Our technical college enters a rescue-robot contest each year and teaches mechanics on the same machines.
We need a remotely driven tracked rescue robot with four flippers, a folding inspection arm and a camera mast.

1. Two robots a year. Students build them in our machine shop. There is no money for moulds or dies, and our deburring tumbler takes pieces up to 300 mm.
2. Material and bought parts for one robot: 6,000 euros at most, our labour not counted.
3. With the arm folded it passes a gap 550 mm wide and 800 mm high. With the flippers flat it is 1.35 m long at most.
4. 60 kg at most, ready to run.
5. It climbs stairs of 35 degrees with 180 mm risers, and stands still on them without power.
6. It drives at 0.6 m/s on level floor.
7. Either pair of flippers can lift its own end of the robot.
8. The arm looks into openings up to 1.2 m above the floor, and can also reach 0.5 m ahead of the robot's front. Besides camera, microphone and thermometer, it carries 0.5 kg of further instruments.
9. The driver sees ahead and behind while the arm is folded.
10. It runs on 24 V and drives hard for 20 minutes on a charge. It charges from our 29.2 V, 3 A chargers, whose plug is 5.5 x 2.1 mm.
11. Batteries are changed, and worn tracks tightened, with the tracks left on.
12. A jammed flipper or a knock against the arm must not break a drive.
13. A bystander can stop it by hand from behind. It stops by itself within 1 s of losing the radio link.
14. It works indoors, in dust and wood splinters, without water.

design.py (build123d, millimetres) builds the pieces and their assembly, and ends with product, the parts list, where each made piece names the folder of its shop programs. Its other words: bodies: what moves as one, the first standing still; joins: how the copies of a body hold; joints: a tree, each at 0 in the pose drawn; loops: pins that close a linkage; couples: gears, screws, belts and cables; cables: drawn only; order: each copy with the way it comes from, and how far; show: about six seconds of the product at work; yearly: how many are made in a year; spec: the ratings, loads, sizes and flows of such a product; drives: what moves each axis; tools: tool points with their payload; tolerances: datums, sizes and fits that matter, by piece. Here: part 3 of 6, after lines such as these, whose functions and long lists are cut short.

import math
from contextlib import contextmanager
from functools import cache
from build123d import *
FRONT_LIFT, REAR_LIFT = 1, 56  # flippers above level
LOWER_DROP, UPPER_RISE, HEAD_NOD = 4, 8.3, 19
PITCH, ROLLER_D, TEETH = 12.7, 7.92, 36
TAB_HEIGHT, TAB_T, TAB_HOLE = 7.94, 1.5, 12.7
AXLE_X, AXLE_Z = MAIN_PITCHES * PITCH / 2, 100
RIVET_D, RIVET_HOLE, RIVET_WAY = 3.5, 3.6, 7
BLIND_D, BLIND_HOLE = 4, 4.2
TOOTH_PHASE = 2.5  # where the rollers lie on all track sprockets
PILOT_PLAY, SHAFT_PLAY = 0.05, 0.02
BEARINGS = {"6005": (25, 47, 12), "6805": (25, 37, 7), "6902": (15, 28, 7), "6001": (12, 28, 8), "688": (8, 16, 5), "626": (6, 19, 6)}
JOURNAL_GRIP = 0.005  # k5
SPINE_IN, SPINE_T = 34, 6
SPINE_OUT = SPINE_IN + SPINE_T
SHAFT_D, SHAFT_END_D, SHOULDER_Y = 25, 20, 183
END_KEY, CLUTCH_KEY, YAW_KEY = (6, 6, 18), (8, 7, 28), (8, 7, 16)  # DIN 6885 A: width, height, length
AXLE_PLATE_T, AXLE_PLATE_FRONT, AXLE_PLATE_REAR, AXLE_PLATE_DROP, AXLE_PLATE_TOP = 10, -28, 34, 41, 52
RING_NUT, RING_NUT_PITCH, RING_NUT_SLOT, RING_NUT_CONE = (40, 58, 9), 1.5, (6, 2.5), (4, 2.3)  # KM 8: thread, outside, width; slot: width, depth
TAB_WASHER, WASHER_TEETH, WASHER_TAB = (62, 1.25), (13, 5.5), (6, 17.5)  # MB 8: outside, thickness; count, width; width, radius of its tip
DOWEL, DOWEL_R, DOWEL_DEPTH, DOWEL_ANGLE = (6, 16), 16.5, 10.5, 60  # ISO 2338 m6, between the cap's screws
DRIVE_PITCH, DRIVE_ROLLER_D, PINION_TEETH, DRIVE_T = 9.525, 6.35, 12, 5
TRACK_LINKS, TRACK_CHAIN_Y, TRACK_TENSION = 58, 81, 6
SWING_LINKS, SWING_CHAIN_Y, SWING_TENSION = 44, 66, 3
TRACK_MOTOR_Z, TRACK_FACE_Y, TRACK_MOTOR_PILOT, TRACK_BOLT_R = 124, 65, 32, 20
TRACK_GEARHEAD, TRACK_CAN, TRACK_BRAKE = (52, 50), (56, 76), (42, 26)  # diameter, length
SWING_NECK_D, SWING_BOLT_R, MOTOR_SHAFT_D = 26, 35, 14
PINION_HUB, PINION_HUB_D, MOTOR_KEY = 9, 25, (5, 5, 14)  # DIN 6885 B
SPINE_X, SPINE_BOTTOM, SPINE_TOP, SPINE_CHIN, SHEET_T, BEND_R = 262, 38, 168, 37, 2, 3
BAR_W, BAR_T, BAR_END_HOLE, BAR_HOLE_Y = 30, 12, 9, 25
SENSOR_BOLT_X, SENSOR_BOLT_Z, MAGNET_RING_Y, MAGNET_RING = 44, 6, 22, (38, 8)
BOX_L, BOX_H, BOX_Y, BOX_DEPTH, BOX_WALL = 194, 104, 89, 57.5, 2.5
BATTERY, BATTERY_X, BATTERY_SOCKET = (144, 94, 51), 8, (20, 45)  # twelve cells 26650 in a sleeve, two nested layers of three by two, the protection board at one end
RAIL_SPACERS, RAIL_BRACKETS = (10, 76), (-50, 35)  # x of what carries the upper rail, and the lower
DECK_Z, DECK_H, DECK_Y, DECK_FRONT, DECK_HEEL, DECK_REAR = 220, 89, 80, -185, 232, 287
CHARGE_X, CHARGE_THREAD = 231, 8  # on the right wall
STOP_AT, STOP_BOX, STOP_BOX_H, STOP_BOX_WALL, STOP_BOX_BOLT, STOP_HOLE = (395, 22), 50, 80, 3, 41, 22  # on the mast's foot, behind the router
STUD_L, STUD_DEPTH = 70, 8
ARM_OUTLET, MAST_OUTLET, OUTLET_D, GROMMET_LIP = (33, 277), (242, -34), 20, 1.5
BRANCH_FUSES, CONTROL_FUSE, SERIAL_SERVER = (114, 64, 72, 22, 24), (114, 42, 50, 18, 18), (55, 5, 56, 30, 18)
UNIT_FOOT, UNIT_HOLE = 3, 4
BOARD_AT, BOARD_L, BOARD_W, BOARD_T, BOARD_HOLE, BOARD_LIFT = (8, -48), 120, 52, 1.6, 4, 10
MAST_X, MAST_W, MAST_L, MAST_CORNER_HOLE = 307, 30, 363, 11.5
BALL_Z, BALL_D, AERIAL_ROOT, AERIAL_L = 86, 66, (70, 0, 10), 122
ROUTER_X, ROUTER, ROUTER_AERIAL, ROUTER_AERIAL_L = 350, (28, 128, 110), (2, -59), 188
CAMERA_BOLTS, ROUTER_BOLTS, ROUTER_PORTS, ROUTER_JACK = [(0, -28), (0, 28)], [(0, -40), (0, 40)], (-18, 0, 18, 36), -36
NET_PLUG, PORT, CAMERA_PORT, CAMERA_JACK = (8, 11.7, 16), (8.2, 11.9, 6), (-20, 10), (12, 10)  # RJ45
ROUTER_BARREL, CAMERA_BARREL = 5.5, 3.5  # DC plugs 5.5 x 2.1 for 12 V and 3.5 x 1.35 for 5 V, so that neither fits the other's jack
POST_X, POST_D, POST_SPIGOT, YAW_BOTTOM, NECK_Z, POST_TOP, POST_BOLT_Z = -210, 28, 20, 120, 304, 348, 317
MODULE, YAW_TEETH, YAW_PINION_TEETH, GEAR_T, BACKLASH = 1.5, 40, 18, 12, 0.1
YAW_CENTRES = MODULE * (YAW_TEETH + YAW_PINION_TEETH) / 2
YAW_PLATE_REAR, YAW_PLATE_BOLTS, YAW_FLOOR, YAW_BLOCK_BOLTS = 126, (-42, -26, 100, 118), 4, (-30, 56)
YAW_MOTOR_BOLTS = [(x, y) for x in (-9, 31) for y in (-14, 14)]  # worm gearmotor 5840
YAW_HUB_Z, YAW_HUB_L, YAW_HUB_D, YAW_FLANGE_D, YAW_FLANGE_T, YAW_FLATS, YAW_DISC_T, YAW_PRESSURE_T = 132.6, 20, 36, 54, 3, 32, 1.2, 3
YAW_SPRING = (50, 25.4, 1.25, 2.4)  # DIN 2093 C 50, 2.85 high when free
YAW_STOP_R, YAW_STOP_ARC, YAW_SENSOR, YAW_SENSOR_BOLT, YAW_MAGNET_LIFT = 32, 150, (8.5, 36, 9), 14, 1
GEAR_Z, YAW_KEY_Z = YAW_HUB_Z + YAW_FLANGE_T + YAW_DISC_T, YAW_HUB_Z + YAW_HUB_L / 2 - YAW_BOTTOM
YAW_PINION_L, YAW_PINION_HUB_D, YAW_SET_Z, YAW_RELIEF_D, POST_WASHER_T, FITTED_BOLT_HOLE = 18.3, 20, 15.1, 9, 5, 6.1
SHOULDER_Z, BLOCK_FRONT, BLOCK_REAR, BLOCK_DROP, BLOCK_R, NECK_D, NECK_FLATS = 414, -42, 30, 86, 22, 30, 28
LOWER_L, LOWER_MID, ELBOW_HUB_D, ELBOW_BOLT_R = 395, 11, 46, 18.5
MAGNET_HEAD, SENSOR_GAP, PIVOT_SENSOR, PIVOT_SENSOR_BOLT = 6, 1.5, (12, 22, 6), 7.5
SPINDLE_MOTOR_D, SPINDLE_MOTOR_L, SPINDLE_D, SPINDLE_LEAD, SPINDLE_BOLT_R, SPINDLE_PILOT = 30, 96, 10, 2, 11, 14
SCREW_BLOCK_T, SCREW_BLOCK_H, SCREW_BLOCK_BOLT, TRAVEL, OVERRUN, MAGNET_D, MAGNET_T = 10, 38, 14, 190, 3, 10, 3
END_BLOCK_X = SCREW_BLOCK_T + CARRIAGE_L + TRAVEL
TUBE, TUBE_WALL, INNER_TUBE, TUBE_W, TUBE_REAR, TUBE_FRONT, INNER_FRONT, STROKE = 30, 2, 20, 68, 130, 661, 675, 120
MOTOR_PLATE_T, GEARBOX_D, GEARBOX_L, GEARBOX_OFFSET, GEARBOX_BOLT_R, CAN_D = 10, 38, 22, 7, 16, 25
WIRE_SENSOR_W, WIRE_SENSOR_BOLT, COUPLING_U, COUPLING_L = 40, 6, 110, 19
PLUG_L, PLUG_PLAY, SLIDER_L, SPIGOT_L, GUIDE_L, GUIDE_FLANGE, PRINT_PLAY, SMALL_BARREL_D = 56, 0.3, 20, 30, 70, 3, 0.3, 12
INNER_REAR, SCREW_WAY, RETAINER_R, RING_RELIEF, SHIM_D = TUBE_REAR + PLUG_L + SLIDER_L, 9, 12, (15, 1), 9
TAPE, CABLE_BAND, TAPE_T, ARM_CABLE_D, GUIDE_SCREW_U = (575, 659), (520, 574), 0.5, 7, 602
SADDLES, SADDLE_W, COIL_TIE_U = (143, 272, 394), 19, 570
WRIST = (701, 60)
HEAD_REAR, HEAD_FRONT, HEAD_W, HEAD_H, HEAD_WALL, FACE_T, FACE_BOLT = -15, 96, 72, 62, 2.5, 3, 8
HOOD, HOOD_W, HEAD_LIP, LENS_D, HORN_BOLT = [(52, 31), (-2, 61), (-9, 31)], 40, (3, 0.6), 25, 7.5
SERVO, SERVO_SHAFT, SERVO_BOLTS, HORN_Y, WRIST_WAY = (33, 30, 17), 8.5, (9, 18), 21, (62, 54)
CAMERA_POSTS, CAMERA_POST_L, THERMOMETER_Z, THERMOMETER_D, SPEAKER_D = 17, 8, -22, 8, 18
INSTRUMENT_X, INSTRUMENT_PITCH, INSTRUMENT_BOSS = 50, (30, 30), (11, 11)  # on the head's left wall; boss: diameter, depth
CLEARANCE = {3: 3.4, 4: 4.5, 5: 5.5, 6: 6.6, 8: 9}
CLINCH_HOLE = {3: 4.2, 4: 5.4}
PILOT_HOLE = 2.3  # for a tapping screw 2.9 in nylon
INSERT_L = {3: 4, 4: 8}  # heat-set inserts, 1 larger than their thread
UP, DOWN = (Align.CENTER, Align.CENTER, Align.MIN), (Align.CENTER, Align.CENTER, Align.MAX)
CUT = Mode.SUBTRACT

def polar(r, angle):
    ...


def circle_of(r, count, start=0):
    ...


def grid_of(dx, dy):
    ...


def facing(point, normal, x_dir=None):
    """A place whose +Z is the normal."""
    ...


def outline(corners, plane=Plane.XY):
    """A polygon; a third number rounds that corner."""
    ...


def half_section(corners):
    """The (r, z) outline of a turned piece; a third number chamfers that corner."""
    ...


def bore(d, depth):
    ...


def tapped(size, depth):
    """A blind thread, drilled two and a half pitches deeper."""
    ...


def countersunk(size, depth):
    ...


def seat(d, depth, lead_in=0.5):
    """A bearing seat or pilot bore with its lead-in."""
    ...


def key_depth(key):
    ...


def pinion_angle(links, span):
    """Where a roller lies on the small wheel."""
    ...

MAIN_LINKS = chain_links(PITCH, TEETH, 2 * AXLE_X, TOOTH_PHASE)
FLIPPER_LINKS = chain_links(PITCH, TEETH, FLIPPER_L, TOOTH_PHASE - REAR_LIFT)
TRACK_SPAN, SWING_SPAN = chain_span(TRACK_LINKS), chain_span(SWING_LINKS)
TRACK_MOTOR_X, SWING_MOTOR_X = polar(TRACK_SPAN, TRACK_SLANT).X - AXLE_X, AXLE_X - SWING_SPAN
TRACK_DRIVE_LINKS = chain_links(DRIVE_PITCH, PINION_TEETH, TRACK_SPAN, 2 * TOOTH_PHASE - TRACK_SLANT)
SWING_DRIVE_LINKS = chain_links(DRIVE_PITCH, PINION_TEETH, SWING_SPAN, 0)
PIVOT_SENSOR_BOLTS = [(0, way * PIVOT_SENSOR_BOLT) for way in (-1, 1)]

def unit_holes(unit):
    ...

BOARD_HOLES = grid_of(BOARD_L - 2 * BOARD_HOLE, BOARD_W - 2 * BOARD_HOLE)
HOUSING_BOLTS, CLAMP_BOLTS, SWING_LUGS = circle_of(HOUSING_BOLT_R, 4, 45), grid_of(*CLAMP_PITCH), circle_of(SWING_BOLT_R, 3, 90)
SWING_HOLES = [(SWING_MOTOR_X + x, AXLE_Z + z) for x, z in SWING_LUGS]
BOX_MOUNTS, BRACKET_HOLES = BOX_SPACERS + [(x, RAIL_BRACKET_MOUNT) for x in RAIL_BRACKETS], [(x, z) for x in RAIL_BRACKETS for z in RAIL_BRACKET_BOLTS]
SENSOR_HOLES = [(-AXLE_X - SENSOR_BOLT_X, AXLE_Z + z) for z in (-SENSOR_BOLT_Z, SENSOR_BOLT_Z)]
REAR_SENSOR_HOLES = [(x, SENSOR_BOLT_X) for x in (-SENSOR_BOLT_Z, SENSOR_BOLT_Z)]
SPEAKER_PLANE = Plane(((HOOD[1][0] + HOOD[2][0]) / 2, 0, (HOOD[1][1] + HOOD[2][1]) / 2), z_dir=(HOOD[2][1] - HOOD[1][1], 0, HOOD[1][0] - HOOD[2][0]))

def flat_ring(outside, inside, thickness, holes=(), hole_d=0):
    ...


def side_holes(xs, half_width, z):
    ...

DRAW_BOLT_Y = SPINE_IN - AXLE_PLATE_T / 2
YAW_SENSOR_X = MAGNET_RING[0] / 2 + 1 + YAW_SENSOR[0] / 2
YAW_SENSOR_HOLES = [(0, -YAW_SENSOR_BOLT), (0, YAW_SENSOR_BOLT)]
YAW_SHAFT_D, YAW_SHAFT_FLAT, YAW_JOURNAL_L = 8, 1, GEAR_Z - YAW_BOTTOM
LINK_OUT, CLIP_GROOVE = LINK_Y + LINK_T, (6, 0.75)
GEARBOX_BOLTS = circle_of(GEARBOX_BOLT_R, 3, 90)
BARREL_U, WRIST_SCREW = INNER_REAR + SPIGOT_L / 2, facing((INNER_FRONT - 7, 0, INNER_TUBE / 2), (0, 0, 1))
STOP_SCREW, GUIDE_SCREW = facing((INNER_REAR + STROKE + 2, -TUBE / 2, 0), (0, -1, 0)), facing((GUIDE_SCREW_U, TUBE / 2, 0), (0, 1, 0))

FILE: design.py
def square_bar(size, start, end):
    with BuildPart() as bar:
        with BuildSketch(Plane.YZ.offset(start)):
            RectangleRounded(size, size, 1)
        extrude(amount=end - start)
        chamfer(bar.faces().filter_by(Axis.X).edges(), 0.6)
    return bar.part


OUTER_BORE, INNER_BORE = TUBE - 2 * TUBE_WALL - 2 * PRINT_PLAY, INNER_TUBE - 2 * TUBE_WALL - PRINT_PLAY


@cache
def make_slider():
    """Guides the inner tube's rear end"""
    with BuildPart() as slider:
        add(square_bar(OUTER_BORE, INNER_REAR - SLIDER_L, INNER_REAR))
        add(square_bar(INNER_BORE, INNER_REAR - 2, INNER_REAR + SPIGOT_L))
        with Locations(facing((INNER_REAR, 0, 0), (1, 0, 0))):
            Hole(SCREW_WAY / 2)
        with Locations(facing((BARREL_U, 0, 0), (0, 1, 0))):
            Hole((SMALL_BARREL_D + PRINT_PLAY) / 2)
    return slider.part


@cache
def make_front_guide():
    with BuildPart() as guide:
        add(square_bar(OUTER_BORE + PRINT_PLAY, TUBE_FRONT - GUIDE_L, TUBE_FRONT + 2))
        add(square_bar(TUBE, TUBE_FRONT, TUBE_FRONT + GUIDE_FLANGE))
        with BuildSketch(Plane.YZ.offset(TUBE_FRONT)):
            RectangleRounded(INNER_TUBE + 2 * PRINT_PLAY, INNER_TUBE + 2 * PRINT_PLAY, TUBE_WALL)
        extrude(amount=GUIDE_L, both=True, mode=CUT)
        with Locations(GUIDE_SCREW):
            bore(4 + PRINT_PLAY, TUBE / 2)
    return guide.part


SERVO_TOP, WRIST_TOP = WRIST[1] + SERVO[2] / 2 - TUBE_W, INNER_TUBE / 2 - TUBE_WALL


@cache
def make_wrist():
    """Plugs into the inner tube, whose mouth is its origin, and carries the servo under its tongue"""
    axis = WRIST[0] - INNER_FRONT
    rear, step, tip, low = -SPIGOT_L, 6, axis + SERVO_BOLTS[1] + 4, WRIST_TOP - INNER_BORE
    with BuildPart() as wrist:
        extrude(outline([(rear, low, 1), (step, low, 1), (step, SERVO_TOP, 5), (tip, SERVO_TOP, 1), (tip, WRIST_TOP, 1), (rear, WRIST_TOP, 1)], Plane.XZ), INNER_BORE / 2, both=True)
        with Locations(*[(axis + u, 0, WRIST_TOP) for u in SERVO_BOLTS]):
            bore(CLEARANCE[3], INNER_BORE)
        with Locations((WRIST_SCREW.position.X - INNER_FRONT, 0, WRIST_TOP)):
            tapped(3, 10)
    return wrist.part


FACE_BOLTS = grid_of(HEAD_W - 2 * FACE_BOLT, HEAD_H - 2 * FACE_BOLT)
INSTRUMENT_SPOTS = [facing((INSTRUMENT_X + x, HEAD_W / 2, z), (0, 1, 0)) for x, z in grid_of(*INSTRUMENT_PITCH)]


@cache
def make_head_box():
    across, inside = HEAD_W - 2 * HEAD_WALL, HEAD_H - 2 * HEAD_WALL
    with BuildPart() as box:
        with BuildSketch(Plane.YZ.offset(HEAD_REAR)):
            RectangleRounded(HEAD_W, HEAD_H, 2)
            Rectangle(across, inside, mode=CUT)
        extrude(amount=HEAD_FRONT - HEAD_REAR)
        with BuildSketch(Plane.YZ.offset(HEAD_REAR)):
            RectangleRounded(HEAD_W + 2 * HEAD_LIP[1], HEAD_H + 2 * HEAD_LIP[1], 2)
            Rectangle(across, inside, mode=CUT)
        extrude(amount=HEAD_LIP[0])
        extrude(outline(HOOD, Plane.XZ), HOOD_W / 2, both=True)
        extrude(outline([(HOOD[0][0] - 2, inside / 2 - 0.5), (HOOD[1][0] + 1.8, HOOD[1][1] - 3.8), (HOOD[2][0] + 1.8, inside / 2 - 0.5)], Plane.XZ), HOOD_W / 2 - HEAD_WALL, both=True, mode=CUT)
        with Locations(SPEAKER_PLANE):
            bore(SPEAKER_D + PRINT_PLAY, 2 * HEAD_WALL)
        # The wrist and its cables swing through a slot in the floor
        with Locations((HEAD_REAR, 0, -HEAD_H / 2)):
            Box(*WRIST_WAY, 4 * HEAD_WALL, mode=CUT)
        with side_holes([0], HEAD_W / 2 - 1, 0):
            Cylinder(12, HEAD_W / 2 - 1 - HORN_Y, align=DOWN)
        for z in (-HORN_BOLT, HORN_BOLT):
            with side_holes([0], HEAD_W / 2, z):
                bore(CLEARANCE[4], HEAD_W / 2)
        # Further instruments are screwed to four inserts
        with Locations(*INSTRUMENT_SPOTS):
            with Locations((0, 0, -1)):
                Cylinder(INSTRUMENT_BOSS[0] / 2, INSTRUMENT_BOSS[1] - 1, align=DOWN)
            bore(4 + 1, INSERT_L[4] + 1)
        with Locations(Plane.YZ.offset(HEAD_FRONT)):
            with Locations(*grid_of(across - 8, inside - 8)):
                Box(10, 10, 12, align=DOWN)
            with Locations(*FACE_BOLTS):
                bore(PILOT_HOLE, 12)
    return box.part


@cache
def make_head_face():
    with BuildPart() as face:
        with BuildSketch():
            RectangleRounded(HEAD_W, HEAD_H, 2)
        extrude(amount=FACE_T)
        with Locations((-CAMERA_POSTS, 0), (CAMERA_POSTS, 0)):
            Cylinder(3.5, CAMERA_POST_L, align=DOWN)
            bore(PILOT_HOLE, CAMERA_POST_L)
        Hole((LENS_D + 2 * PRINT_PLAY) / 2)
        with Locations((0, THERMOMETER_Z)):
            Hole((THERMOMETER_D + PRINT_PLAY) / 2)
        with Locations(*FACE_BOLTS):
            Hole(CLEARANCE[3] / 2)
    return face.part


@cache
def make_controller_board():
    with BuildPart() as board:
        with BuildSketch():
            Rectangle(BOARD_L, BOARD_W)
            with Locations(*BOARD_HOLES):
                Circle(3.2 / 2, mode=CUT)
        extrude(amount=BOARD_T)
    return board.part


# ---------------------------------------------------------------- standard parts

HEX_KEY = {3: 2.5, 4: 3, 5: 4, 6: 5, 8: 6}
WASHERS = {3: (7, 3.2, 0.5), 5: (10, 5.3, 1), 6: (12, 6.4, 1.6)}


def shank(size, length):
    tip = min(0.12 * size, 0.6)
    return [(0, -length), (size / 2 - tip, -length), (size / 2, tip - length)]


def socket_screw(profile, key, top, depth):
    with BuildPart() as screw:
        revolve(half_section(profile), Axis.Z)
        with BuildSketch(Plane.XY.offset(top)):
            RegularPolygon(key / 2, 6, major_radius=False)
        extrude(amount=-depth, mode=CUT)
    return screw.part


@cache
def cap_screw(size, length):
    """ISO 4762"""
    head = {3: 5.5, 4: 7, 5: 8.5, 6: 10, 8: 13}[size] / 2
    return socket_screw([*shank(size, length), (size / 2, 0), (head, 0), (head, size, size / 10), (0, size)], HEX_KEY[size], size, 0.55 * size)


@cache
def button_screw(size, length):
    """ISO 7380"""
    head, height = {3: 5.7, 4: 7.6, 5: 9.5, 6: 10.5}[size] / 2, 0.55 * size
    dome = [(head, 0), (head, 0.15 * height), (0.9 * head, 0.42 * height), (0.7 * head, 0.74 * height), (0.42 * head, height), (0, height)]
    return socket_screw([*shank(size, length), (size / 2, 0), *dome], HEX_KEY[size] * 0.8, height, 0.6 * height)


@cache
def flat_screw(size, length):
    """ISO 10642"""
    return socket_screw([*shank(size, length), (size / 2, -0.62 * size), (1.12 * size, 0), (0, 0)], HEX_KEY[size] * 0.8, 0, 0.44 * size)


@cache
def hex_screw(size, length):
    """ISO 4017"""
    flats, height = {6: (10, 4)}[size]
    with BuildPart() as screw:
        revolve(half_section([*shank(size, length), (size / 2, 0), (0, 0)]), Axis.Z)
        with BuildSketch():
            RegularPolygon(flats / 2, 6, major_radius=False)
        extrude(amount=height)
    return screw.part


@cache
def set_screw(size, length):
    """ISO 4026"""
    return socket_screw([*shank(size, length), (size / 2, 0), (0, 0)], size / 2, 0, 0.39 * length)


@cache
def stud():
    with BuildPart() as rod:
        revolve(half_section([*shank(5, STUD_L), (2.5, 0), (0, 0)]), Axis.Z)
    return rod.part


@cache
def dowel():
    """ISO 2338"""
    d, length = DOWEL
    with BuildPart() as pin:
        revolve(half_section([(0, 0), (d / 2, 0, 0.6), (d / 2, length, 0.6), (0, length)]), Axis.Z)
    return pin.part

@cache
def tapping_screw(length):
    """2.9, pan head"""
    with BuildPart() as screw:
        revolve(half_section([(0, -length), (0.3, -length), (1.45, 2.3 - length), (1.45, 0), (2.75, 0), (2.75, 1.4), (1.8, 2.4), (0, 2.4)]), Axis.Z)
        with Locations((0, 0, 2.4)), PolarLocations(0, 2, angular_range=180):
            Box(3, 0.7, 1.3, align=DOWN, mode=CUT)
    return screw.part


@cache
def nut(size):
    """ISO 7040, with a nylon ring; M8 is the thin nut ISO 4035"""
    flats, height, ring = {5: (8, 4.7, 1.5), 6: (10, 5.2, 1.8), 8: (13, 4, 0)}[size]
    with BuildPart() as part:
        with BuildSketch():
            RegularPolygon(flats / 2, 6, major_radius=False)
        extrude(amount=height)
        if ring:
            with Locations((0, 0, height)):
                Cone(0.47 * flats, 0.4 * flats, ring, align=UP)
        Hole(size / 2)
    return part.part


@cache
def washer(size):
    """ISO 7089"""
    return flat_ring(*WASHERS[size])


@cache
def rivet(grip):
    r, head, height = RIVET_D / 2, 0.875 * RIVET_D, 0.6 * RIVET_D
    with BuildPart() as part:
        with BuildSketch(Plane.XZ):
            with BuildLine():
                TangentArc((0, height), (head, 0), tangent=(1, 0))
                Polyline((head, 0), (r, 0), (r, -grip), (head, -grip))
                TangentArc((0, -grip - height), (head, -grip), tangent=(1, 0))
                Line((0, -grip - height), (0, height))
            make_face()
        revolve(axis=Axis.Z)
    return part.part


@cache
def blind_rivet(grip):
    r, bore_r = BLIND_D / 2, 1.1
    with BuildPart() as part:
        revolve(half_section([(bore_r, 1.3), (4, 1.3, 1), (4, 0), (r, 0), (r, -grip), (4.5, -grip), (4.5, -grip - 1.2), (r, -grip - 1.2), (r, -grip - 3.5), (bore_r, -grip - 3.5)]), Axis.Z)
    return part.part


@cache
def e_clip():
    """DIN 6799 6"""
    with BuildPart() as clip:
        with BuildSketch():
            Circle(6)
            Circle(CLIP_GROOVE[0] / 2, mode=CUT)
            Rectangle(7, 5.2, align=(Align.MIN, Align.CENTER), mode=CUT)
        extrude(amount=0.7)
    return clip.part


@cache
def clinch_nut(size):
    shank, body = CLINCH_HOLE[size] / 2, {3: 6.3, 4: 7.9}[size] / 2
    with BuildPart() as part:
        revolve(half_section([(size / 2, -0.9), (shank, -0.9), (shank, 0), (body, 0), (body, size / 2), (size / 2, size / 2)]), Axis.Z)
    return part.part


@cache
def insert(size):
    with BuildPart() as bush:
        Cylinder((size + 1) / 2, INSERT_L[size], align=DOWN)
        Hole(size / 2)
    return bush.part


@cache
def disc_spring(outside, inside, thickness, height):
    """As pressed, with its outer rim below"""
    seat_w, low, high = 0.5, outside / 2, inside / 2
    with BuildPart() as spring:
        revolve(half_section([(high, height - thickness), (low - seat_w, 0), (low, 0), (low, thickness), (high + seat_w, height), (high, height)]), Axis.Z)
    return spring.part


@cache
def ring_nut():
    """DIN 981, with four slots for a hook spanner"""
    (inside, outside, width), (slot_w, slot_depth), (run, rise) = RING_NUT, RING_NUT_SLOT, RING_NUT_CONE
    with BuildPart() as part:
        revolve(half_section([(inside / 2, 0), (outside / 2 - run, 0), (outside / 2, rise), (outside / 2, width, 0.5), (inside / 2, width)]), Axis.Z)
        with PolarLocations(outside / 2, 4):
            Box(2 * slot_depth, slot_w, width, align=UP, mode=CUT)
    return part.part


@cache
def tab_washer():
    """DIN 5406. Its inner tab lies on -X; the tooth on +X is folded into a slot of the nut once that is tight."""
    (outside, t), (count, tooth_w), (tab_w, tab_r) = TAB_WASHER, WASHER_TEETH, WASHER_TAB
    root, slot = RING_NUT[1] / 2 - RING_NUT_CONE[0], RING_NUT[1] / 2 - RING_NUT_SLOT[1] + 0.1
    rise = (outside / 2 - root) * math.tan(math.radians(25))
    with BuildPart() as tooth:
        extrude(outline([(root - 1, 0), (root, 0), (outside / 2, rise), (outside / 2, rise + t), (root, t), (root - 1, t)], Plane.XZ), tooth_w / 2, both=True)
    with BuildPart() as part:
        add(flat_ring(2 * root, RING_NUT[0] + 0.1, t))
        with Locations((-tab_r, 0)):
            Box(root - tab_r - 1, tab_w, t, align=(Align.MAX, Align.CENTER, Align.MIN))
        add([tooth.part.rotate(Axis.Z, 360 * k / count) for k in range(1, count)])
        extrude(outline([(root - 1, 0), (slot + t, 0, t), (slot + t, 6), (slot, 6), (slot, t), (root - 1, t)], Plane.XZ), tooth_w / 2, both=True)
    return part.part


@cache
def charge_socket():
    """5.5 x 2.1"""
    with BuildPart() as socket:
        revolve(half_section([(0, -13), (3.25, -13), (3.25, -8), (CHARGE_THREAD / 2, -8), (CHARGE_THREAD / 2, 0), (5, 0), (5, 2), (2.8, 2), (2.8, -7), (1, -7), (1, 1), (0, 1)]), Axis.Z)
    return socket.part


@cache
def standoff():
    return flat_ring(CLINCH_HOLE[3], 3, BOARD_LIFT)


@cache
def magnet():
    with BuildPart() as disc:
        Cylinder(MAGNET_D / 2, MAGNET_T, align=DOWN)
        countersunk(3, MAGNET_T)
    return disc.part


@cache
def inner_ring(kind):
    inside, outside, width = BEARINGS[kind]
    return flat_ring(inside + 0.32 * (outside - inside), inside, width)


@cache
def outer_ring(kind):
    inside, outside, width = BEARINGS[kind]
    r = (inside + 0.32 * (outside - inside)) / 2 + 0.05
    with BuildPart() as ring:
        revolve(half_section([(r, 0), (outside / 2, 0, 0.3), (outside / 2, width, 0.3), (r, width)]), Axis.Z)
    return ring.part


@cache
def parallel_key(key):
    """DIN 6885 A, its length along X"""
    with BuildPart() as part:
        with BuildSketch():
            SlotOverall(key[2] - 0.1, key[0])
        extrude(amount=key[1])
    return part.part


@cache
def grommet(hole_d, wall):
    r, inside, lip, back = hole_d / 2, hole_d / 2 - max(1.2, hole_d / 14), hole_d / 2 + GROMMET_LIP, -wall - GROMMET_LIP
    with BuildPart() as ring:
        revolve(half_section([(inside, GROMMET_LIP, 0.6), (lip, GROMMET_LIP, 0.6), (lip, 0), (r, 0), (r, -wall), (lip, -wall), (lip, back, 0.6), (inside, back, 0.6)]), Axis.Z)
    return ring.part


@cache
def slot_nut():
    """M6, for a slot of 8"""
    with BuildPart() as part:
        Box(14, 12, 4, align=DOWN)
        Box(14, 7.7, 1.5, align=UP)
        Hole(3)
    return part.part


@cache
def rocker_switch():
    with BuildPart() as switch:
        Box(21, 15, 2, align=UP)
        Box(19, 12.7, 11, align=DOWN)
        with Locations((-3.5, 0, -11), (3.5, 0, -11)):
            Box(0.8, 4.8, 6.1, align=DOWN)
        extrude(outline([(-8.3, 2), (8.3, 2), (8, 5.1), (0, 3.9), (-8.3, 3.1)], Plane.XZ), 5, both=True)
    return switch.part


# ---------------------------------------------------------------- bought units


def roller_chain(links, pitch, roller_d, inside, plate_t, plate_h, tabs=False):
    """Outer and inner links in turn; with tabs, the outer plates are bent over to carry a cleat."""
    out = inside / 2 + plate_t

    def eight(height, z):
        with BuildSketch(Plane.XY.offset(z)) as sketch:
            Rectangle(pitch, 0.72 * height)
            with GridLocations(pitch, 0, 2, 1):
                Circle(height / 2)
        return sketch.sketch

    with BuildPart() as inner:
        extrude(eight(plate_h, inside / 2), plate_t)
        mirror(about=Plane.XY)
        with GridLocations(pitch, 0, 2, 1):
            Cylinder(roller_d / 2, inside)
    with BuildPart() as outer:
        extrude(eight(0.9 * plate_h, out), plate_t)
        with Locations((-pitch / 2, 0, out), (pitch / 2, 0, out)):
            Cylinder(roller_d / 4, plate_t + 1.1, align=UP)
        if tabs:
            with Locations((0, TAB_HEIGHT, out)):
                Box(9.5, 6, plate_t, align=(Align.CENTER, Align.MAX, Align.MIN))
                Box(9.5, TAB_T, 12, align=(Align.CENTER, Align.MAX, Align.MIN))
            with Locations(facing((0, TAB_HEIGHT, TAB_HOLE), (0, 1, 0))):
                bore(RIVET_HOLE, TAB_T)
        mirror(about=Plane.XY)
    with BuildPart() as chain:
        add([at * (inner.part if k % 2 else outer.part) for k, at in enumerate(links)], clean=False)
    return chain.part


@cache
def main_chain():
    return roller_chain(MAIN_LINKS, PITCH, ROLLER_D, 7.95, 1.5, 11.6, tabs=True)


@cache
def flipper_chain():
    return roller_chain(FLIPPER_LINKS, PITCH, ROLLER_D, 7.95, 1.5, 11.6, tabs=True)


@cache
def track_drive_chain():
    return roller_chain(TRACK_DRIVE_LINKS, DRIVE_PITCH, DRIVE_ROLLER_D, 5.72, 1.2, 8.2)


@cache
def swing_chain():
    return roller_chain(SWING_DRIVE_LINKS, DRIVE_PITCH, DRIVE_ROLLER_D, 5.72, 1.2, 8.2)


def pinion_y(chain_y):
    return chain_y - DRIVE_T / 2 - PINION_HUB


def keyed_shaft(face_y, chain_y):
    """The output of a gearmotor whose face and chain are so far from the middle plane."""
    start, end = pinion_y(chain_y) - face_y, chain_y + DRIVE_T / 2 - face_y
    with BuildPart() as shaft:
        revolve(half_section([(0, -12), (MOTOR_SHAFT_D / 2, -12), (MOTOR_SHAFT_D / 2, end + 0.5, 0.5), (0, end + 0.5)]), Axis.Z)
        with Locations((MOTOR_SHAFT_D / 2 - key_depth(MOTOR_KEY), 0, (start + end) / 2)):
            Box(MOTOR_KEY[1], MOTOR_KEY[0], MOTOR_KEY[2], align=(Align.MIN, Align.CENTER, Align.CENTER))
    return shaft.part


TRACK_MOTOR_L = TRACK_GEARHEAD[1] + TRACK_CAN[1] + TRACK_BRAKE[1]


@cache
def track_motor():
    """Gearhead, brushless motor with Hall sensors, and a brake that a spring applies when the current goes"""
    gearhead, can, brake, pilot = TRACK_GEARHEAD[0] / 2, TRACK_CAN[0] / 2, TRACK_BRAKE[0] / 2, (TRACK_MOTOR_PILOT - PILOT_PLAY) / 2
    front, rear = -TRACK_GEARHEAD[1], TRACK_BRAKE[1] - TRACK_MOTOR_L
    with BuildPart() as motor:
        revolve(half_section([(0, -TRACK_MOTOR_L), (brake, -TRACK_MOTOR_L, 1), (brake, rear), (can, rear, 1.5), (can, front, 1.5), (gearhead, front),
                              (gearhead, 0, 1), (pilot, 0), (pilot, 3, 0.5), (MOTOR_SHAFT_D / 2 + 0.03, 3), (MOTOR_SHAFT_D / 2 + 0.03, -12), (0, -12)]), Axis.Z)
        with Locations(*circle_of(TRACK_BOLT_R, 4)):
            bore(5, 10)
    return motor.part


@cache
def track_motor_shaft():
    return keyed_shaft(TRACK_FACE_Y, TRACK_CHAIN_Y)


WORM_WHEEL_R = 36


@cache
def swing_motor():
    worm = facing((0, -33, -28), (-1, 0, 0))
    with BuildPart() as motor:
        Cylinder(WORM_WHEEL_R, 44, align=DOWN)
        Cylinder(SWING_NECK_D / 2, pinion_y(SWING_CHAIN_Y) - SPINE_IN - 0.5, align=UP)
        with Locations(*SWING_LUGS):
            Cylinder(7, 18, align=DOWN)
        with Locations(worm):
            Cylinder(17, 60)
            with Locations((0, 0, 21)):
                Cylinder(27, 85, align=UP)
        with Locations((0, 0, 30)):
            bore(MOTOR_SHAFT_D + 0.06, 42)
        with Locations(*SWING_LUGS):
            bore(6, 15)
    return motor.part


@cache
def swing_motor_shaft():
    return keyed_shaft(SPINE_IN, SWING_CHAIN_Y)


YAW_MOTOR_END, YAW_MOTOR_AXIS = 112, 17.5


@cache
def yaw_motor():
    """5840 worm gearmotor with its encoder"""
    with BuildPart() as motor:
        with BuildSketch():
            with Locations((15, 0)):
                RectangleRounded(58.2, 40, 5)
        extrude(amount=-34)
        with Locations(facing((YAW_MOTOR_END, 0, -YAW_MOTOR_AXIS), (1, 0, 0))):
            Cylinder(31 / 2, 70, align=DOWN)
        bore(8.06, 10)
        with Locations(*YAW_MOTOR_BOLTS):
            bore(4, 8)
    return motor.part


def flatted_shaft(d, sunk, length, flat):
    with BuildPart() as shaft:
        revolve(half_section([(0, -sunk), (d / 2, -sunk), (d / 2, length, 0.4), (0, length)]), Axis.Z)
        with Locations((d / 2 - flat, 0, length)):
            Box(d, d, 12, align=(Align.MIN, Align.CENTER, Align.MAX), mode=CUT)
    return shaft.part


@cache
def yaw_motor_shaft():
    return flatted_shaft(YAW_SHAFT_D, 10, 15, YAW_SHAFT_FLAT)


@cache
def spindle_motor():
    """Encoder, motor, planetary gearhead and thrust bearings"""
    r, pilot = SPINDLE_MOTOR_D / 2, (SPINDLE_PILOT - PILOT_PLAY) / 2
    with BuildPart() as motor:
        revolve(half_section([(0, -SPINDLE_MOTOR_L), (r, -SPINDLE_MOTOR_L, 1.5), (r, -36), (r - 1, -36), (r - 1, -34), (r, -34), (r, 0, 0.5), (pilot, 0), (pilot, 3),
                              (SPINDLE_D / 2 + 0.03, 3), (SPINDLE_D / 2 + 0.03, -12), (0, -12)]), Axis.Z)
        with Locations(*circle_of(SPINDLE_BOLT_R, 4, 45)):
            bore(3, 8)
    return motor.part


@cache
def spindle():
    """Its far end floats in the end bearing, with its shoulder 1 mm short of the inner ring; the gearhead takes the thrust"""
    journal, width = BEARINGS["688"][0] - SHAFT_PLAY / 2, BEARINGS["688"][2]
    with BuildPart() as screw:
        revolve(half_section([(0, -12), (SPINDLE_D / 2, -12), (SPINDLE_D / 2, END_BLOCK_X), (journal / 2, END_BLOCK_X),
                              (journal / 2, END_BLOCK_X + width + 2, 0.5), (0, END_BLOCK_X + width + 2)]), Axis.Z)
    return screw.part


@cache
def barrel_nut(d, length, thread):
    with BuildPart() as part:
        revolve(half_section([(0, -length / 2), ((d - PILOT_PLAY) / 2, -length / 2, 0.3), ((d - PILOT_PLAY) / 2, length / 2, 0.3), (0, length / 2)]), Axis.Z)
        with Locations(facing((0, 0, 0), (1, 0, 0))):
            Hole(thread / 2)
    return part.part


@cache
def telescope_motor():
    with BuildPart() as motor:
        revolve(half_section([(0, -48), (CAN_D / 2, -48, 1), (CAN_D / 2, 0), (GEARBOX_D / 2, 0), (GEARBOX_D / 2, GEARBOX_L, 1), (0, GEARBOX_L)]), Axis.Z)
        with Locations((0, -GEARBOX_OFFSET, GEARBOX_L)):
            bore(6.06, 10)
        with Locations(*[facing((x, y, 0), (0, 0, -1)) for x, y in GEARBOX_BOLTS]):
            bore(3, 8)
    return motor.part


@cache
def telescope_motor_shaft():
    return flatted_shaft(6, 10, 11, 0.5)


COUPLING_D, COUPLING_SCREWS, TELESCOPE_SCREW_END = 15, (4.5, 14.5), BARREL_U + STROKE + 15


@cache
def coupling():
    with BuildPart() as sleeve:
        revolve(half_section([(3, 0), (COUPLING_D / 2, 0, 0.5), (COUPLING_D / 2, COUPLING_L, 0.5), (3, COUPLING_L)]), Axis.Z)
        with Locations(*[facing((COUPLING_D / 2, 0, z), (1, 0, 0)) for z in COUPLING_SCREWS]):
            bore(3, COUPLING_D / 2)
    return sleeve.part


@cache
def telescope_screw():
    start, shoulder = COUPLING_U + 10, TUBE_REAR + BEARINGS["626"][2]
    with BuildPart() as screw:
        revolve(half_section([(0, start), (3, start, 0.4), (3, TUBE_REAR - 0.5), (3 + JOURNAL_GRIP / 2, TUBE_REAR), (3 + JOURNAL_GRIP / 2, shoulder), (4, shoulder), (4, TELESCOPE_SCREW_END, 0.8), (0, TELESCOPE_SCREW_END)]), Axis.Z)
        with Locations((2.5, 0, start)):
            Box(2, 6, 8, align=(Align.MIN, Align.CENTER, Align.MIN), mode=CUT)
    return screw.part


WIRE_OUTLET, WIRE_W = 35, TUBE_W - TUBE / 2 - 1


@cache
def wire_sensor():
    with BuildPart() as sensor:
        Box(20, 22, 10, align=UP)
        with Locations(facing((0, 0, 17), (1, 0, 0))):
            Cylinder(15, 20)
            Cylinder(6, 25)
        with Locations(*[facing((way * 12.5, 0, 17), (way, 0, 0)) for way in (-1, 1)]):
            bore(5, 1.5)
        with Locations((0, 0, 17)):
            Cylinder(2.5, WIRE_OUTLET - 17, align=UP)
        with Locations(*[facing((x, 0, 0), (0, 0, -1)) for x in (-WIRE_SENSOR_BOLT, WIRE_SENSOR_BOLT)]):
            bore(3, 8)
    return sensor.part


@cache
def buffer():
    with BuildPart() as part:
        revolve(half_section([(0, -16), (3, -16, 0.6), (3, 21), (6.5, 21), (6.5, 32, 2), (0, 32)]), Axis.Z)
        with BuildSketch():
            RegularPolygon(5, 6, major_radius=False)
        extrude(amount=5)
    return part.part


@cache
def servo():
    with BuildPart() as case:
        with Locations((SERVO[0] / 2 - SERVO_SHAFT, 0, 0)):
            Box(*SERVO)
        with Locations(facing((0, 0, 0), (0, 1, 0))):
            Hole(3.03)
        with Locations(*[(u, 0, SERVO[2] / 2) for u in SERVO_BOLTS]):
            bore(3, 7)
    return case.part


@cache
def servo_horn():
    """Horn, shaft and idler"""
    half = [(0, HORN_Y - 0.1), (11, HORN_Y - 0.1, 0.5), (11, SERVO[1] / 2 + 0.1), (3, SERVO[1] / 2 + 0.1)]
    with BuildPart() as horn:
        revolve(half_section(half + [(c[0], -c[1], *c[2:]) for c in reversed(half)]), Axis.Z)
        with Locations((0, -HORN_BOLT), (0, HORN_BOLT)):
            Hole(2)
    return horn.part


@cache
def head_camera():
    """Board, lamp ring and lens."""
    with BuildPart() as camera:
        with Locations((0, 0, -CAMERA_POST_L)):
            Box(2 * CAMERA_POSTS + 8, 30, BOARD_T, align=DOWN)
            Cylinder(LENS_D / 2, CAMERA_POST_L + FACE_T + 1, align=UP)
            with Locations((-CAMERA_POSTS, 0), (CAMERA_POSTS, 0)):
                bore(CLEARANCE[3], BOARD_T)
        with Locations((0, 0, FACE_T + 1)):
            seat(9, 2, 1)
    return camera.part


def flanged_can(d, length):
    with BuildPart() as can:
        revolve(half_section([(0, -length), (d / 2, -length), (d / 2, 0), (d / 2 + 1.2, 0), (d / 2 + 1.2, 1.5), (0, 1.5)]), Axis.Z)
    return can.part


@cache
def thermometer():
    return flanged_can(THERMOMETER_D, FACE_T)


@cache
def speaker():
    return flanged_can(SPEAKER_D, 4)


@cache
def battery():
    """Its socket is on the front end"""
    with BuildPart() as block:
        Box(*BATTERY, align=UP)
        fillet(block.edges().filter_by(Axis.X), 8)
        with Locations((-BATTERY[0] / 2, *BATTERY_SOCKET)):
            Box(14, 16, 8)
    return block.part


@cache
def unit(length, width, height, fins=0):
    """An electric unit on a foot with two holes, with a row of terminals on top"""
    body = length - 4 * UNIT_HOLE
    with BuildPart() as part:
        Box(length, width, UNIT_FOOT, align=UP)
        Box(body, width, height - 4, align=UP)
        Box(body - 4, 10, height, align=UP)
        if fins:
            with GridLocations(body / fins, width - 12, fins, 2):
                Box(1.5, 12, height, align=UP)
        with Locations(*unit_holes((0, 0, length))):
            Hole(CLEARANCE[3] / 2)
    return part.part


STOP_BUTTON_L = 36


@cache
def stop_button():
    with BuildPart() as button:
        revolve(half_section([(0, -STOP_BUTTON_L), (10.5, -STOP_BUTTON_L), (10.5, -14), (STOP_HOLE / 2, -14), (STOP_HOLE / 2, 0), (15, 0), (15, 6, 1), (8, 6), (8, 14), (17, 14), (17, 24, 4), (0, 24)]), Axis.Z)
    return button.part


@cache
def stop_button_nut():
    return flat_ring(30, STOP_HOLE, 6)


@cache
def magnet_ring(inside):
    return flat_ring(MAGNET_RING[0], inside, MAGNET_RING[1])


@cache
def yaw_sensor():
    with BuildPart() as sensor:
        Box(*YAW_SENSOR, align=UP)
        with Locations(*YAW_SENSOR_HOLES):
            Hole(CLEARANCE[3] / 2)
    return sensor.part


@cache
def hall_sensor():
    with BuildPart() as sensor:
        with Locations((-5, 0, 0)):
            Box(29, 22, 13, align=(Align.MIN, Align.CENTER, Align.MAX))
        with Locations((0, -SENSOR_BOLT_Z), (0, SENSOR_BOLT_Z)):
            bore(4, 9)
    return sensor.part


@cache
def pivot_sensor():
    with BuildPart() as sensor:
        Box(*PIVOT_SENSOR, align=DOWN)
        with Locations(*PIVOT_SENSOR_BOLTS):
            bore(3, 5)
    return sensor.part


@cache
def magnet_screw():
    """An M6 bolt with a magnet in its head, magnetised across"""
    with BuildPart() as screw:
        add(hex_screw(6, 12))
        Cylinder(5, MAGNET_HEAD, align=UP)
    return screw.part


SWITCH = (20, 6, 2.5)


@cache
def limit_switch():
    with BuildPart() as sensor:
        Box(*SWITCH, align=UP)
    return sensor.part


CAMERA_NECK, CAMERA_BACK = 46, 55
ROUTER_INLET, *ROUTER_SOCKETS = [Pos(-6, y, ROUTER[2]) for y in (ROUTER_JACK, *ROUTER_PORTS)]


def camera_socket(spot):
    return facing((CAMERA_BACK, *spot), (1, 0, 0), (0, 0, 1))


@cache
def camera_base():
    with BuildPart() as base:
        revolve(half_section([(0, 0), (49, 0), (49, 3), (52, 3), (52, 24, 1), (47, 28), (35, 43), (34, CAMERA_NECK), (10.05, CAMERA_NECK), (10.05, 34), (0, 34)]), Axis.Z)
        with Locations((CAMERA_BACK, 0, 3)):
            Box(30, 72, 28, align=(Align.MAX, Align.CENTER, Align.MIN))
        with Locations(facing((CAMERA_BACK, 0, AERIAL_ROOT[2]), (1, 0, 0))):
            Cylinder(4, AERIAL_ROOT[0] - CAMERA_BACK - 5, align=UP)
        with Locations(*[facing((x, y, 0), (0, 0, -1)) for x, y in CAMERA_BOLTS]):
            bore(4, 9)
        # The speaker's grille
        with Locations((32, 0)), GridLocations(3.5, 0, 5, 1):
            Box(1.5, 18, 1, align=UP, mode=CUT)
        with Locations(camera_socket(CAMERA_PORT)):
            Box(*PORT, align=DOWN, mode=CUT)
        with Locations(camera_socket(CAMERA_JACK)):
            bore(CAMERA_BARREL + 0.1, 9)
    return base.part


@cache
def camera_yoke():
    cheek_y, dome_r, tilt_axis = 24, 29, Axis((0, 0, BALL_Z), (0, 1, 0))
    with BuildPart() as flute:
        with BuildSketch(Plane.XY.offset(BALL_Z)):
            with Locations((3, cheek_y + 5)):
                Rectangle(17.5, 10, align=(Align.MIN, Align.MIN))
            with Locations((0, cheek_y + 14 - dome_r)):
                Circle(dome_r - 0.4, mode=CUT)
        extrude(amount=0.35, both=True)
    with BuildPart() as ear:
        with BuildSketch(Plane.XY.offset(BALL_Z)):
            with BuildLine():
                Polyline((0, cheek_y + 14), (0, cheek_y), (21, cheek_y), (21, cheek_y + 5))
                RadiusArc((0, cheek_y + 14), (21, cheek_y + 5), dome_r)
            make_face()
        revolve(axis=tilt_axis)
        add([flute.part.rotate(tilt_axis, angle) for angle in range(15, 360, 30)], mode=CUT)
        with Locations((0, cheek_y, CAMERA_NECK + 3)):
            Box(27, 5, BALL_Z - CAMERA_NECK - 3, align=(Align.CENTER, Align.MIN, Align.MIN))
        with Locations(facing((0, cheek_y, BALL_Z), (0, -1, 0))):
            bore(8.1, 6)
    with BuildPart() as yoke:
        revolve(half_section([(0, 34), (10, 34), (10, CAMERA_NECK + 0.2), (34, CAMERA_NECK + 0.2), (32.5, CAMERA_NECK + 5), (0, CAMERA_NECK + 5)]), Axis.Z)
        add([ear.part, ear.part.rotate(Axis.Z, 180)])
    return yoke.part


LENS_X = -28


@cache
def camera_ball():
    with BuildPart() as ball:
        Sphere(BALL_D / 2, rotation=(90, 0, 0))
        with Locations((LENS_X, 0, 0)):
            Box(BALL_D, 47.6, BALL_D + 2, align=(Align.MIN, Align.CENTER, Align.CENTER), mode=Mode.INTERSECT)
        Cylinder(4, 59.8, rotation=(90, 0, 0))
    return ball.part


@cache
def camera_lens():
    """The lens in its ring of ten lamps."""
    with BuildPart() as lens:
        revolve(half_section([(0, 0), (17, 0), (17, 1.5), (9, 1.5), (9, 5.5, 0.7), (5, 5.5), (4, 3), (0, 3)]), Axis.Z)
        with PolarLocations(13, 10):
            Cylinder(2.3, 3.5, align=UP)
    return lens.part


@cache
def aerial(length, d):
    with BuildPart() as rod:
        knuckle = [(0, -4), (d / 2, -4, 2), (d / 2, 5, 0.5), (d / 2 - 1, 5), (d / 2 - 1, 7), (d / 2, 7, 0.5)]
        revolve(half_section([*knuckle, (d / 2, 0.5 * length), (0.3 * d, length, 1.5), (0, length)]), Axis.Z)
    return rod.part


@cache
def router():
    with BuildPart() as box:
        with BuildSketch():
            RectangleRounded(*ROUTER[:2], 4)
        extrude(amount=ROUTER[2])
        with BuildSketch(Plane.YZ.offset(-ROUTER[0] / 2)):
            with Locations((0, ROUTER[2] / 2)):
                RectangleRounded(ROUTER[1] - 24, ROUTER[2] - 24, 3)
        extrude(amount=1.5, mode=CUT)
        with Locations(*ROUTER_SOCKETS):
            Box(*PORT, align=DOWN, mode=CUT)
        with Locations(ROUTER_INLET):
            bore(ROUTER_BARREL + 0.1, 9)
        with Locations(*[facing((x, y, 0), (0, 0, -1)) for x, y in ROUTER_BOLTS]):
            bore(4, 9)
    return box.part


SERVER_PORT, SERVER_HEADER = Pos(10, 0, SERIAL_SERVER[4]), Pos(-12, 0, SERIAL_SERVER[4])


@cache
def serial_server():
    """Turns the network's commands into the board's serial levels: an RJ45 socket and a keyed four-pin header"""
    length, width, height = SERIAL_SERVER[2:]
    with BuildPart() as box:
        Box(length, width, UNIT_FOOT, align=UP)
        Box(length - 4 * UNIT_HOLE, width, height, align=UP)
        with Locations(SERVER_HEADER):
            Box(6, 12.4, 7, align=UP)
        with Locations(SERVER_PORT):
            Box(*PORT, align=DOWN, mode=CUT)
        with Locations(*unit_holes((0, 0, length))):
            Hole(CLEARANCE[3] / 2)
    return box.part


PLUG_TOP = 22


@cache
def network_plug():
    with BuildPart() as plug:
        with Locations((0, 0, -PORT[2])):
            Box(*NET_PLUG, align=UP)
        with Locations((0, 0, NET_PLUG[2] - PORT[2])):
            Cone(3.9, 2.8, PLUG_TOP + PORT[2] - NET_PLUG[2], align=UP)
    return plug.part


@cache
def power_plug(barrel):
    r, grip = barrel / 2, barrel / 2 + 1.8
    with BuildPart() as plug:
        revolve(half_section([(0, -8.5), (r, -8.5, 0.5), (r, 0), (grip, 0), (grip, 13), (grip - 2, PLUG_TOP), (0, PLUG_TOP)]), Axis.Z)
    return plug.part


def wrap_section(cable_d, under, thickness):
    """A band round the tube, and round the cable that lies on it, over a layer that is there already."""
    with BuildSketch() as core:
        RectangleRounded(TUBE, TUBE, TUBE_WALL)
        if cable_d:
            add(outline([(2 - TUBE / 2, TUBE / 2 - 1), (TUBE / 2 - 2, TUBE / 2 - 1), (TUBE / 2 - 2, TUBE / 2), (0, TUBE / 2 + cable_d + 3.5, 5), (2 - TUBE / 2, TUBE / 2)]))
        if under:
            offset(amount=under)
    with BuildSketch() as band:
        add(core.sketch)
        offset(amount=thickness)
        add(core.sketch, mode=CUT)
    return band.sketch


@cache
def tape(start, end, cable_d=0):
    with BuildPart() as wrap:
        extrude(Plane.YZ.offset(start) * wrap_section(cable_d, 0, TAPE_T - 0.2), end - start)
        # Each turn laps half of the one before
        laps = round((end - start) / (SADDLE_W / 2))
        for k in range(laps):
            extrude(Plane.YZ.offset(end - k * (end - start) / laps) * wrap_section(cable_d, 0, TAPE_T), 1 - (end - start) / laps)
        if start < GUIDE_SCREW_U < end:
            with Locations(GUIDE_SCREW):
                Cylinder(4.5, 2, mode=CUT)
    return wrap.part


@cache
def tape_saddle():
    """A short strip over the cable, stuck to the tube's upper corners."""
    with BuildPart() as strip:
        extrude(Plane.YZ * wrap_section(ARM_CABLE_D, 0, TAPE_T), SADDLE_W)
        split(bisect_by=Plane.XY.offset(TUBE / 2 - TUBE_WALL))
    return strip.part


@cache
def coil_tie():
    """Holds the coil's first turn; its tail stands up."""
    with BuildPart() as tie:
        extrude(Plane.YZ * wrap_section(ARM_CABLE_D, TAPE_T, 1), 2.5)
        with Locations((0, 0, TUBE / 2 + ARM_CABLE_D + 2.4)):
            Box(2.5, 1.2, 9, align=(Align.MIN, Align.CENTER, Align.MIN))
    return tie.part


@cache
def cable_clip():
    with BuildPart() as clip:
        extrude(outline([(-5, 0), (5, 0), (5, 8.6, 4.5), (-5, 8.6, 4.5)], Plane.YZ), 6, both=True)
        with Locations(facing((0, 0, 4), (1, 0, 0))):
            Hole(ARM_CABLE_D / 2 + 0.1)
    return clip.part


@cache
def cable_tie():
    with BuildPart() as tie:
        with BuildSketch():
            RectangleRounded(MAST_W + 2.4, MAST_W + 2.4, 3.2)
            with Locations((0, MAST_W / 2 + 3)):
                Rectangle(6, 5)
            RectangleRounded(MAST_W, MAST_W, 2, mode=CUT)
        extrude(amount=3.6)
    return tie.part


# ---------------------------------------------------------------- where everything goes, in the order of assembly

# Every screw in a metal thread goes in with medium thread locker.

places, bodies, joins, benches = {}, {"frame": []}, [], [[]]
joints, couples, loops, drives = [], [], [], []
X, Y, Z = Vector(1, 0, 0), Vector(0, 1, 0), Vector(0, 0, 1)


def numbers(vector, digits=3):
    return [round(v, digits) + 0 for v in Vector(vector)]


def point(place, *local):
    return (place * Pos(*local)).position


def axis_of(place):
    return Plane(place).z_dir


def across(x, y, z, turn=0):
    """+Z points away from the middle plane, +X is turned up from the frame's x."""
    return facing((x, y, z), (0, math.copysign(1, y), 0), (polar(1, turn).X, 0, polar(1, turn).Y))


def side_on(x, y, z, turn=0):
    """+Z points to the left, so that a sketch reads as from that side."""
    return facing((x, y, z), (0, -1, 0), (polar(1, turn).X, 0, polar(1, turn).Y))


def place(piece, body, spot):
    places.setdefault(piece, []).append(spot)
    bodies.setdefault(body, []).append(name := f"{piece}-{len(places[piece])}")
    return name


def step(names, way, travel, **how):
    benches[-1].append({"put": names, **(how or ({"from": numbers(way, 5), "travel": travel} if benches[-1] else {}))})


def fit(piece, body, spots, way=None, travel=40, **how):
    """Places copies of a piece. They come in from their own +Z unless a way, or a rule for it, is given."""
    by_way, way = {}, axis_of if way is None else way
    for spot in spots if isinstance(spots, list) else [spots]:
        by_way.setdefault(tuple(numbers(way(spot) if callable(way) else way, 5)), []).append(place(piece, body, spot))
    for way_in, names in by_way.items():
        step(names, way_in, travel, **how)
    return [name for names in by_way.values() for name in names]


def fit_unit(parts, way, travel=40):
    """The parts of a bought unit go in together: (piece, body, place) for each."""
    names = [place(*part) for part in parts]
    step(names, way, travel)
    return names


def screws(kind, size, length, body, at, holes=((0, 0),), z=0):
    return fit(f"{kind} screw M{size}x{length}", body, [at * Pos(x, y, z) for x, y in holes], travel=length + 1)


def washered(kind, size, length, body, at, holes, z):
    """Screws over slots, or on plastic."""
    fit(f"Washer M{size}", body, [at * Pos(x, y, z) for x, y in holes], travel=5)
    screws(kind, size, length, body, at, holes, z + WASHERS[size][2])


def bearing(kind, housing, outer_body, inner_body, spot, travel=25):
    """Pressed into its housing along the place's -Z."""
    outer, inner = fit_unit([(f"Bearing {kind} outer", outer_body, spot), (f"Bearing {kind} inner", inner_body, spot)], axis_of(spot), travel)
    joins.append([outer, housing, "press"])
    return inner


@contextmanager
def bench(name, way=None, travel=60, **how):
    """What is fitted inside is built aside, and then brought as one."""
    benches.append([])
    yield
    steps = benches.pop()
    benches[-1].append({"group": name, "steps": steps})
    step([f"@{name}"], way, travel, **how)


def joint(name, on, at, axis, travel=None, kind="hinge", moves=None):
    joints.append({"name": name, "type": kind, "on": on, "moves": moves or name, "at": numbers(at), "axis": numbers(axis, 6), **({"range": travel} if travel else {})})


def drive(name, by, rated, peak, speed, **more):
    drives.append({"joint": name, "by": by[:2], "rated": rated, "peak": peak, "speed": speed, **more})


FLIP = Rot(180, 0, 0)
# The right side's drives are the left side's, turned end for end
SIDES = {"left": (-1, Location(), "front", "rear"), "right": (1, Rot(0, 0, 180), "rear", "front")}
ENDS = {"front": (-AXLE_X, 180 - FRONT_LIFT), "rear": (AXLE_X, REAR_LIFT)}
HUB_TURN = {"front": 50 + TOOTH_PHASE, "rear": 10 + TOOTH_PHASE}
TIP_TURN = {"left front": 20, "left rear": 70, "right front": 100, "right rear": 40}
TURRET = Pos(POST_X, 0, 0)
LOWER = Pos(POST_X, 0, SHOULDER_Z) * Rot(0, LOWER_DROP, 0)
UPPER = Pos(point(LOWER, LOWER_L, 0, LOWER_MID)) * Rot(0, UPPER_RISE, 0) * Rot(0, 0, 180)
TUBE_AXIS, DECK = UPPER * Pos(0, 0, TUBE_W), Pos(0, 0, DECK_Z)
HEAD = UPPER * Pos(WRIST[0], 0, WRIST[1]) * Rot(0, HEAD_NOD, 0)
FORWARD, UPWARD = Plane(UPPER).x_dir, axis_of(UPPER)
swing_motors, track_motors, pinions, sprockets, wheels = {}, {}, {}, {}, {}


def box_place(side, out=BOX_Y):
    return SIDES[side][1] * side_on(0, -out, AXLE_Z)

def fit_spine_plate(side):
    """A plate with what it carries: the lower rail's brackets, the rear axle's bearing, a flipper motor and an angle sensor."""
    y, half, _, end = SIDES[side]
    fit(f"{side.title()} spine plate", "frame", across(0, y * SPINE_IN, 0))
    fit("Rail bracket", "frame", [box_place(side, SPINE_OUT) * facing((x, 0, 0), (-1, 0, 0), (0, 0, 1)) for x in RAIL_BRACKETS], y * Y, 10)
    screws("Flat", 5, 20, "frame", box_place(side, SPINE_IN) * FLIP, [(x, -z) for x, z in BRACKET_HOLES])
    fit_housing("Rear housing", AXLE_X, y, "rear flippers", 15)
    with bench(f"{side} axle plate", -y * Y, 15):
        inner = side_on(AXLE_X, y * DRAW_BOLT_Y + AXLE_PLATE_T / 2, AXLE_Z)
        fit("Axle plate", "frame", inner)
        if side == "right":
            fit("Flipper angle sensor", "frame", across(AXLE_X, SPINE_IN - AXLE_PLATE_T, AXLE_Z + SENSOR_BOLT_X, -90), -Y, 10)
            screws("Flat", 4, 16, "frame", inner * Rot(0, 180, 0), REAR_SENSOR_HOLES)
    screws("Hex", 6, 25, "frame", across(AXLE_X, y * (SPINE_IN - AXLE_PLATE_T), AXLE_Z) * FLIP, CLAMP_BOLTS)
    plate, turn = half * side_on(0, -SPINE_IN, 0), 180 + pinion_angle(SWING_DRIVE_LINKS, SWING_SPAN)
    motor = plate * Pos(SWING_MOTOR_X, AXLE_Z)
    swing_motors[end] = fit_unit([("Flipper motor", "frame", motor), ("Flipper motor shaft", f"{end} flipper motor", motor * Rot(0, 0, turn))], -y * Y, 50)
    washered("Hex", 6, 20, "frame", plate, SWING_HOLES, SPINE_T)
    if side == "left":
        fit("Flipper angle sensor", "frame", plate * Pos(SENSOR_HOLES[0][0], AXLE_Z), Y, 10)
        screws("Flat", 4, 12, "frame", plate, SENSOR_HOLES, SPINE_T)
    fit_pinion(f"{end} flipper motor", half * side_on(SWING_MOTOR_X, -pinion_y(SWING_CHAIN_Y), AXLE_Z, turn))
    joint(f"{end} flipper motor", "frame", motor.position, Y)


def fit_pinion(body, spot):
    pinions[body] = fit("Chain pinion", body, spot, travel=20)[0]
    screws("Set", 4, 5, body, spot * facing((0, MOTOR_SHAFT_D / 2 + 5, PINION_HUB / 2), (0, 1, 0)))


def fit_yaw_unit():
    top, bottom, width = TURRET * Pos(0, 0, SPINE_TOP), TURRET * Pos(0, 0, YAW_BOTTOM) * FLIP, BEARINGS["6805"][2]
    on_post = lambda z: TURRET * Pos(0, 0, z) * Rot(0, 0, 180)
    plate = fit("Yaw plate", "frame", top)[0]
    bearing("6805", plate, "frame", "turret", top * Pos(0, 0, -width))
    face, mesh = top * Pos(YAW_CENTRES, 0, YAW_FLOOR - BAR_T), Rot(0, 0, 180 / YAW_PINION_TEETH)
    motor = fit_unit([("Yaw motor", "frame", face * FLIP), ("Yaw motor shaft", "yaw motor", face * mesh * FLIP)], Z)
    screws("Cap", 4, 10, "frame", face * FLIP, YAW_MOTOR_BOLTS, YAW_FLOOR)
    screws("Cap", 5, 12, "frame", top * Pos(-YAW_STOP_R, 0, -BAR_T) * FLIP)
    post = fit("Post", "turret", on_post(YAW_BOTTOM), travel=55)[0]
    # A magnet on the post gives its true angle, after a restart or a slip
    joins.append([fit("Yaw magnet", "turret", top * Pos(0, 0, YAW_MAGNET_LIFT), travel=185)[0], post, "glue"])
    fit("Yaw angle sensor", "frame", top * Pos(YAW_SENSOR_X, 0), travel=30)
    screws("Cap", 3, 16, "frame", top * Pos(YAW_SENSOR_X, 0), YAW_SENSOR_HOLES, YAW_SENSOR[2])
    pressure_z = GEAR_Z + GEAR_T + YAW_DISC_T
    fit("Post spacer", "turret", on_post(pressure_z + YAW_PRESSURE_T + YAW_SPRING[3]), -Z, 45)
    fit("Yaw spring", "turret", on_post(pressure_z + YAW_PRESSURE_T), -Z, 40)
    fit("Yaw key", "turret", key_place(on_post(YAW_BOTTOM), YAW_KEY, SHAFT_D, YAW_KEY_Z), travel=8)
    with bench("yaw clutch", -Z, 40):
        fit("Yaw hub", "turret", on_post(YAW_HUB_Z))
        fit("Yaw disc", "turret", on_post(GEAR_Z - YAW_DISC_T), travel=20)
        wheel = fit("Yaw gear", "turret", on_post(GEAR_Z), travel=20)[0]
        fit("Yaw disc", "turret", on_post(GEAR_Z + GEAR_T), travel=10)
        fit("Yaw pressure plate", "turret", on_post(pressure_z), travel=10)
    spot = TURRET * Pos(YAW_CENTRES, 0, GEAR_Z) * mesh
    pinion = fit("Yaw pinion", "yaw motor", spot, -Z, 30)[0]
    screws("Set", 4, 6, "yaw motor", spot * facing((YAW_SHAFT_D / 2 - YAW_SHAFT_FLAT + 6, 0, YAW_SET_Z), (1, 0, 0)))
    fit("Post spacer", "turret", on_post(YAW_BOTTOM + width), -Z, 20)
    with bench("lower yaw bearings", -Z, 20):
        block = fit("Yaw block", "frame", bottom)[0]
        bearing("6805", block, "frame", "turret", bottom * Pos(0, 0, -width))
        inner = bearing("6902", block, "frame", "yaw motor", bottom * Pos(YAW_CENTRES, 0, -BEARINGS["6902"][2]))
    joins.append([inner, pinion, "glue"])  # retaining compound: the ring finds its own height on the journal
    fit("Post washer", "turret", bottom, travel=10)
    screws("Flat", 6, 16, "turret", bottom, z=POST_WASHER_T)
    joint("yaw", "frame", top.position, Z, [-90, 90], moves="turret")
    joint("yaw motor", "frame", face.position, Z)
    couples.append({"follows": "yaw motor", "drive": "yaw", "ratio": -YAW_TEETH / YAW_PINION_TEETH, "between": [pinion, wheel]})
    drive("yaw", motor, 11, 12, 24, brake=True)  # 6.9 N m at 9 rpm, through 18:40, held below the clutch's 13 N m; the brake is the worm, which locks itself
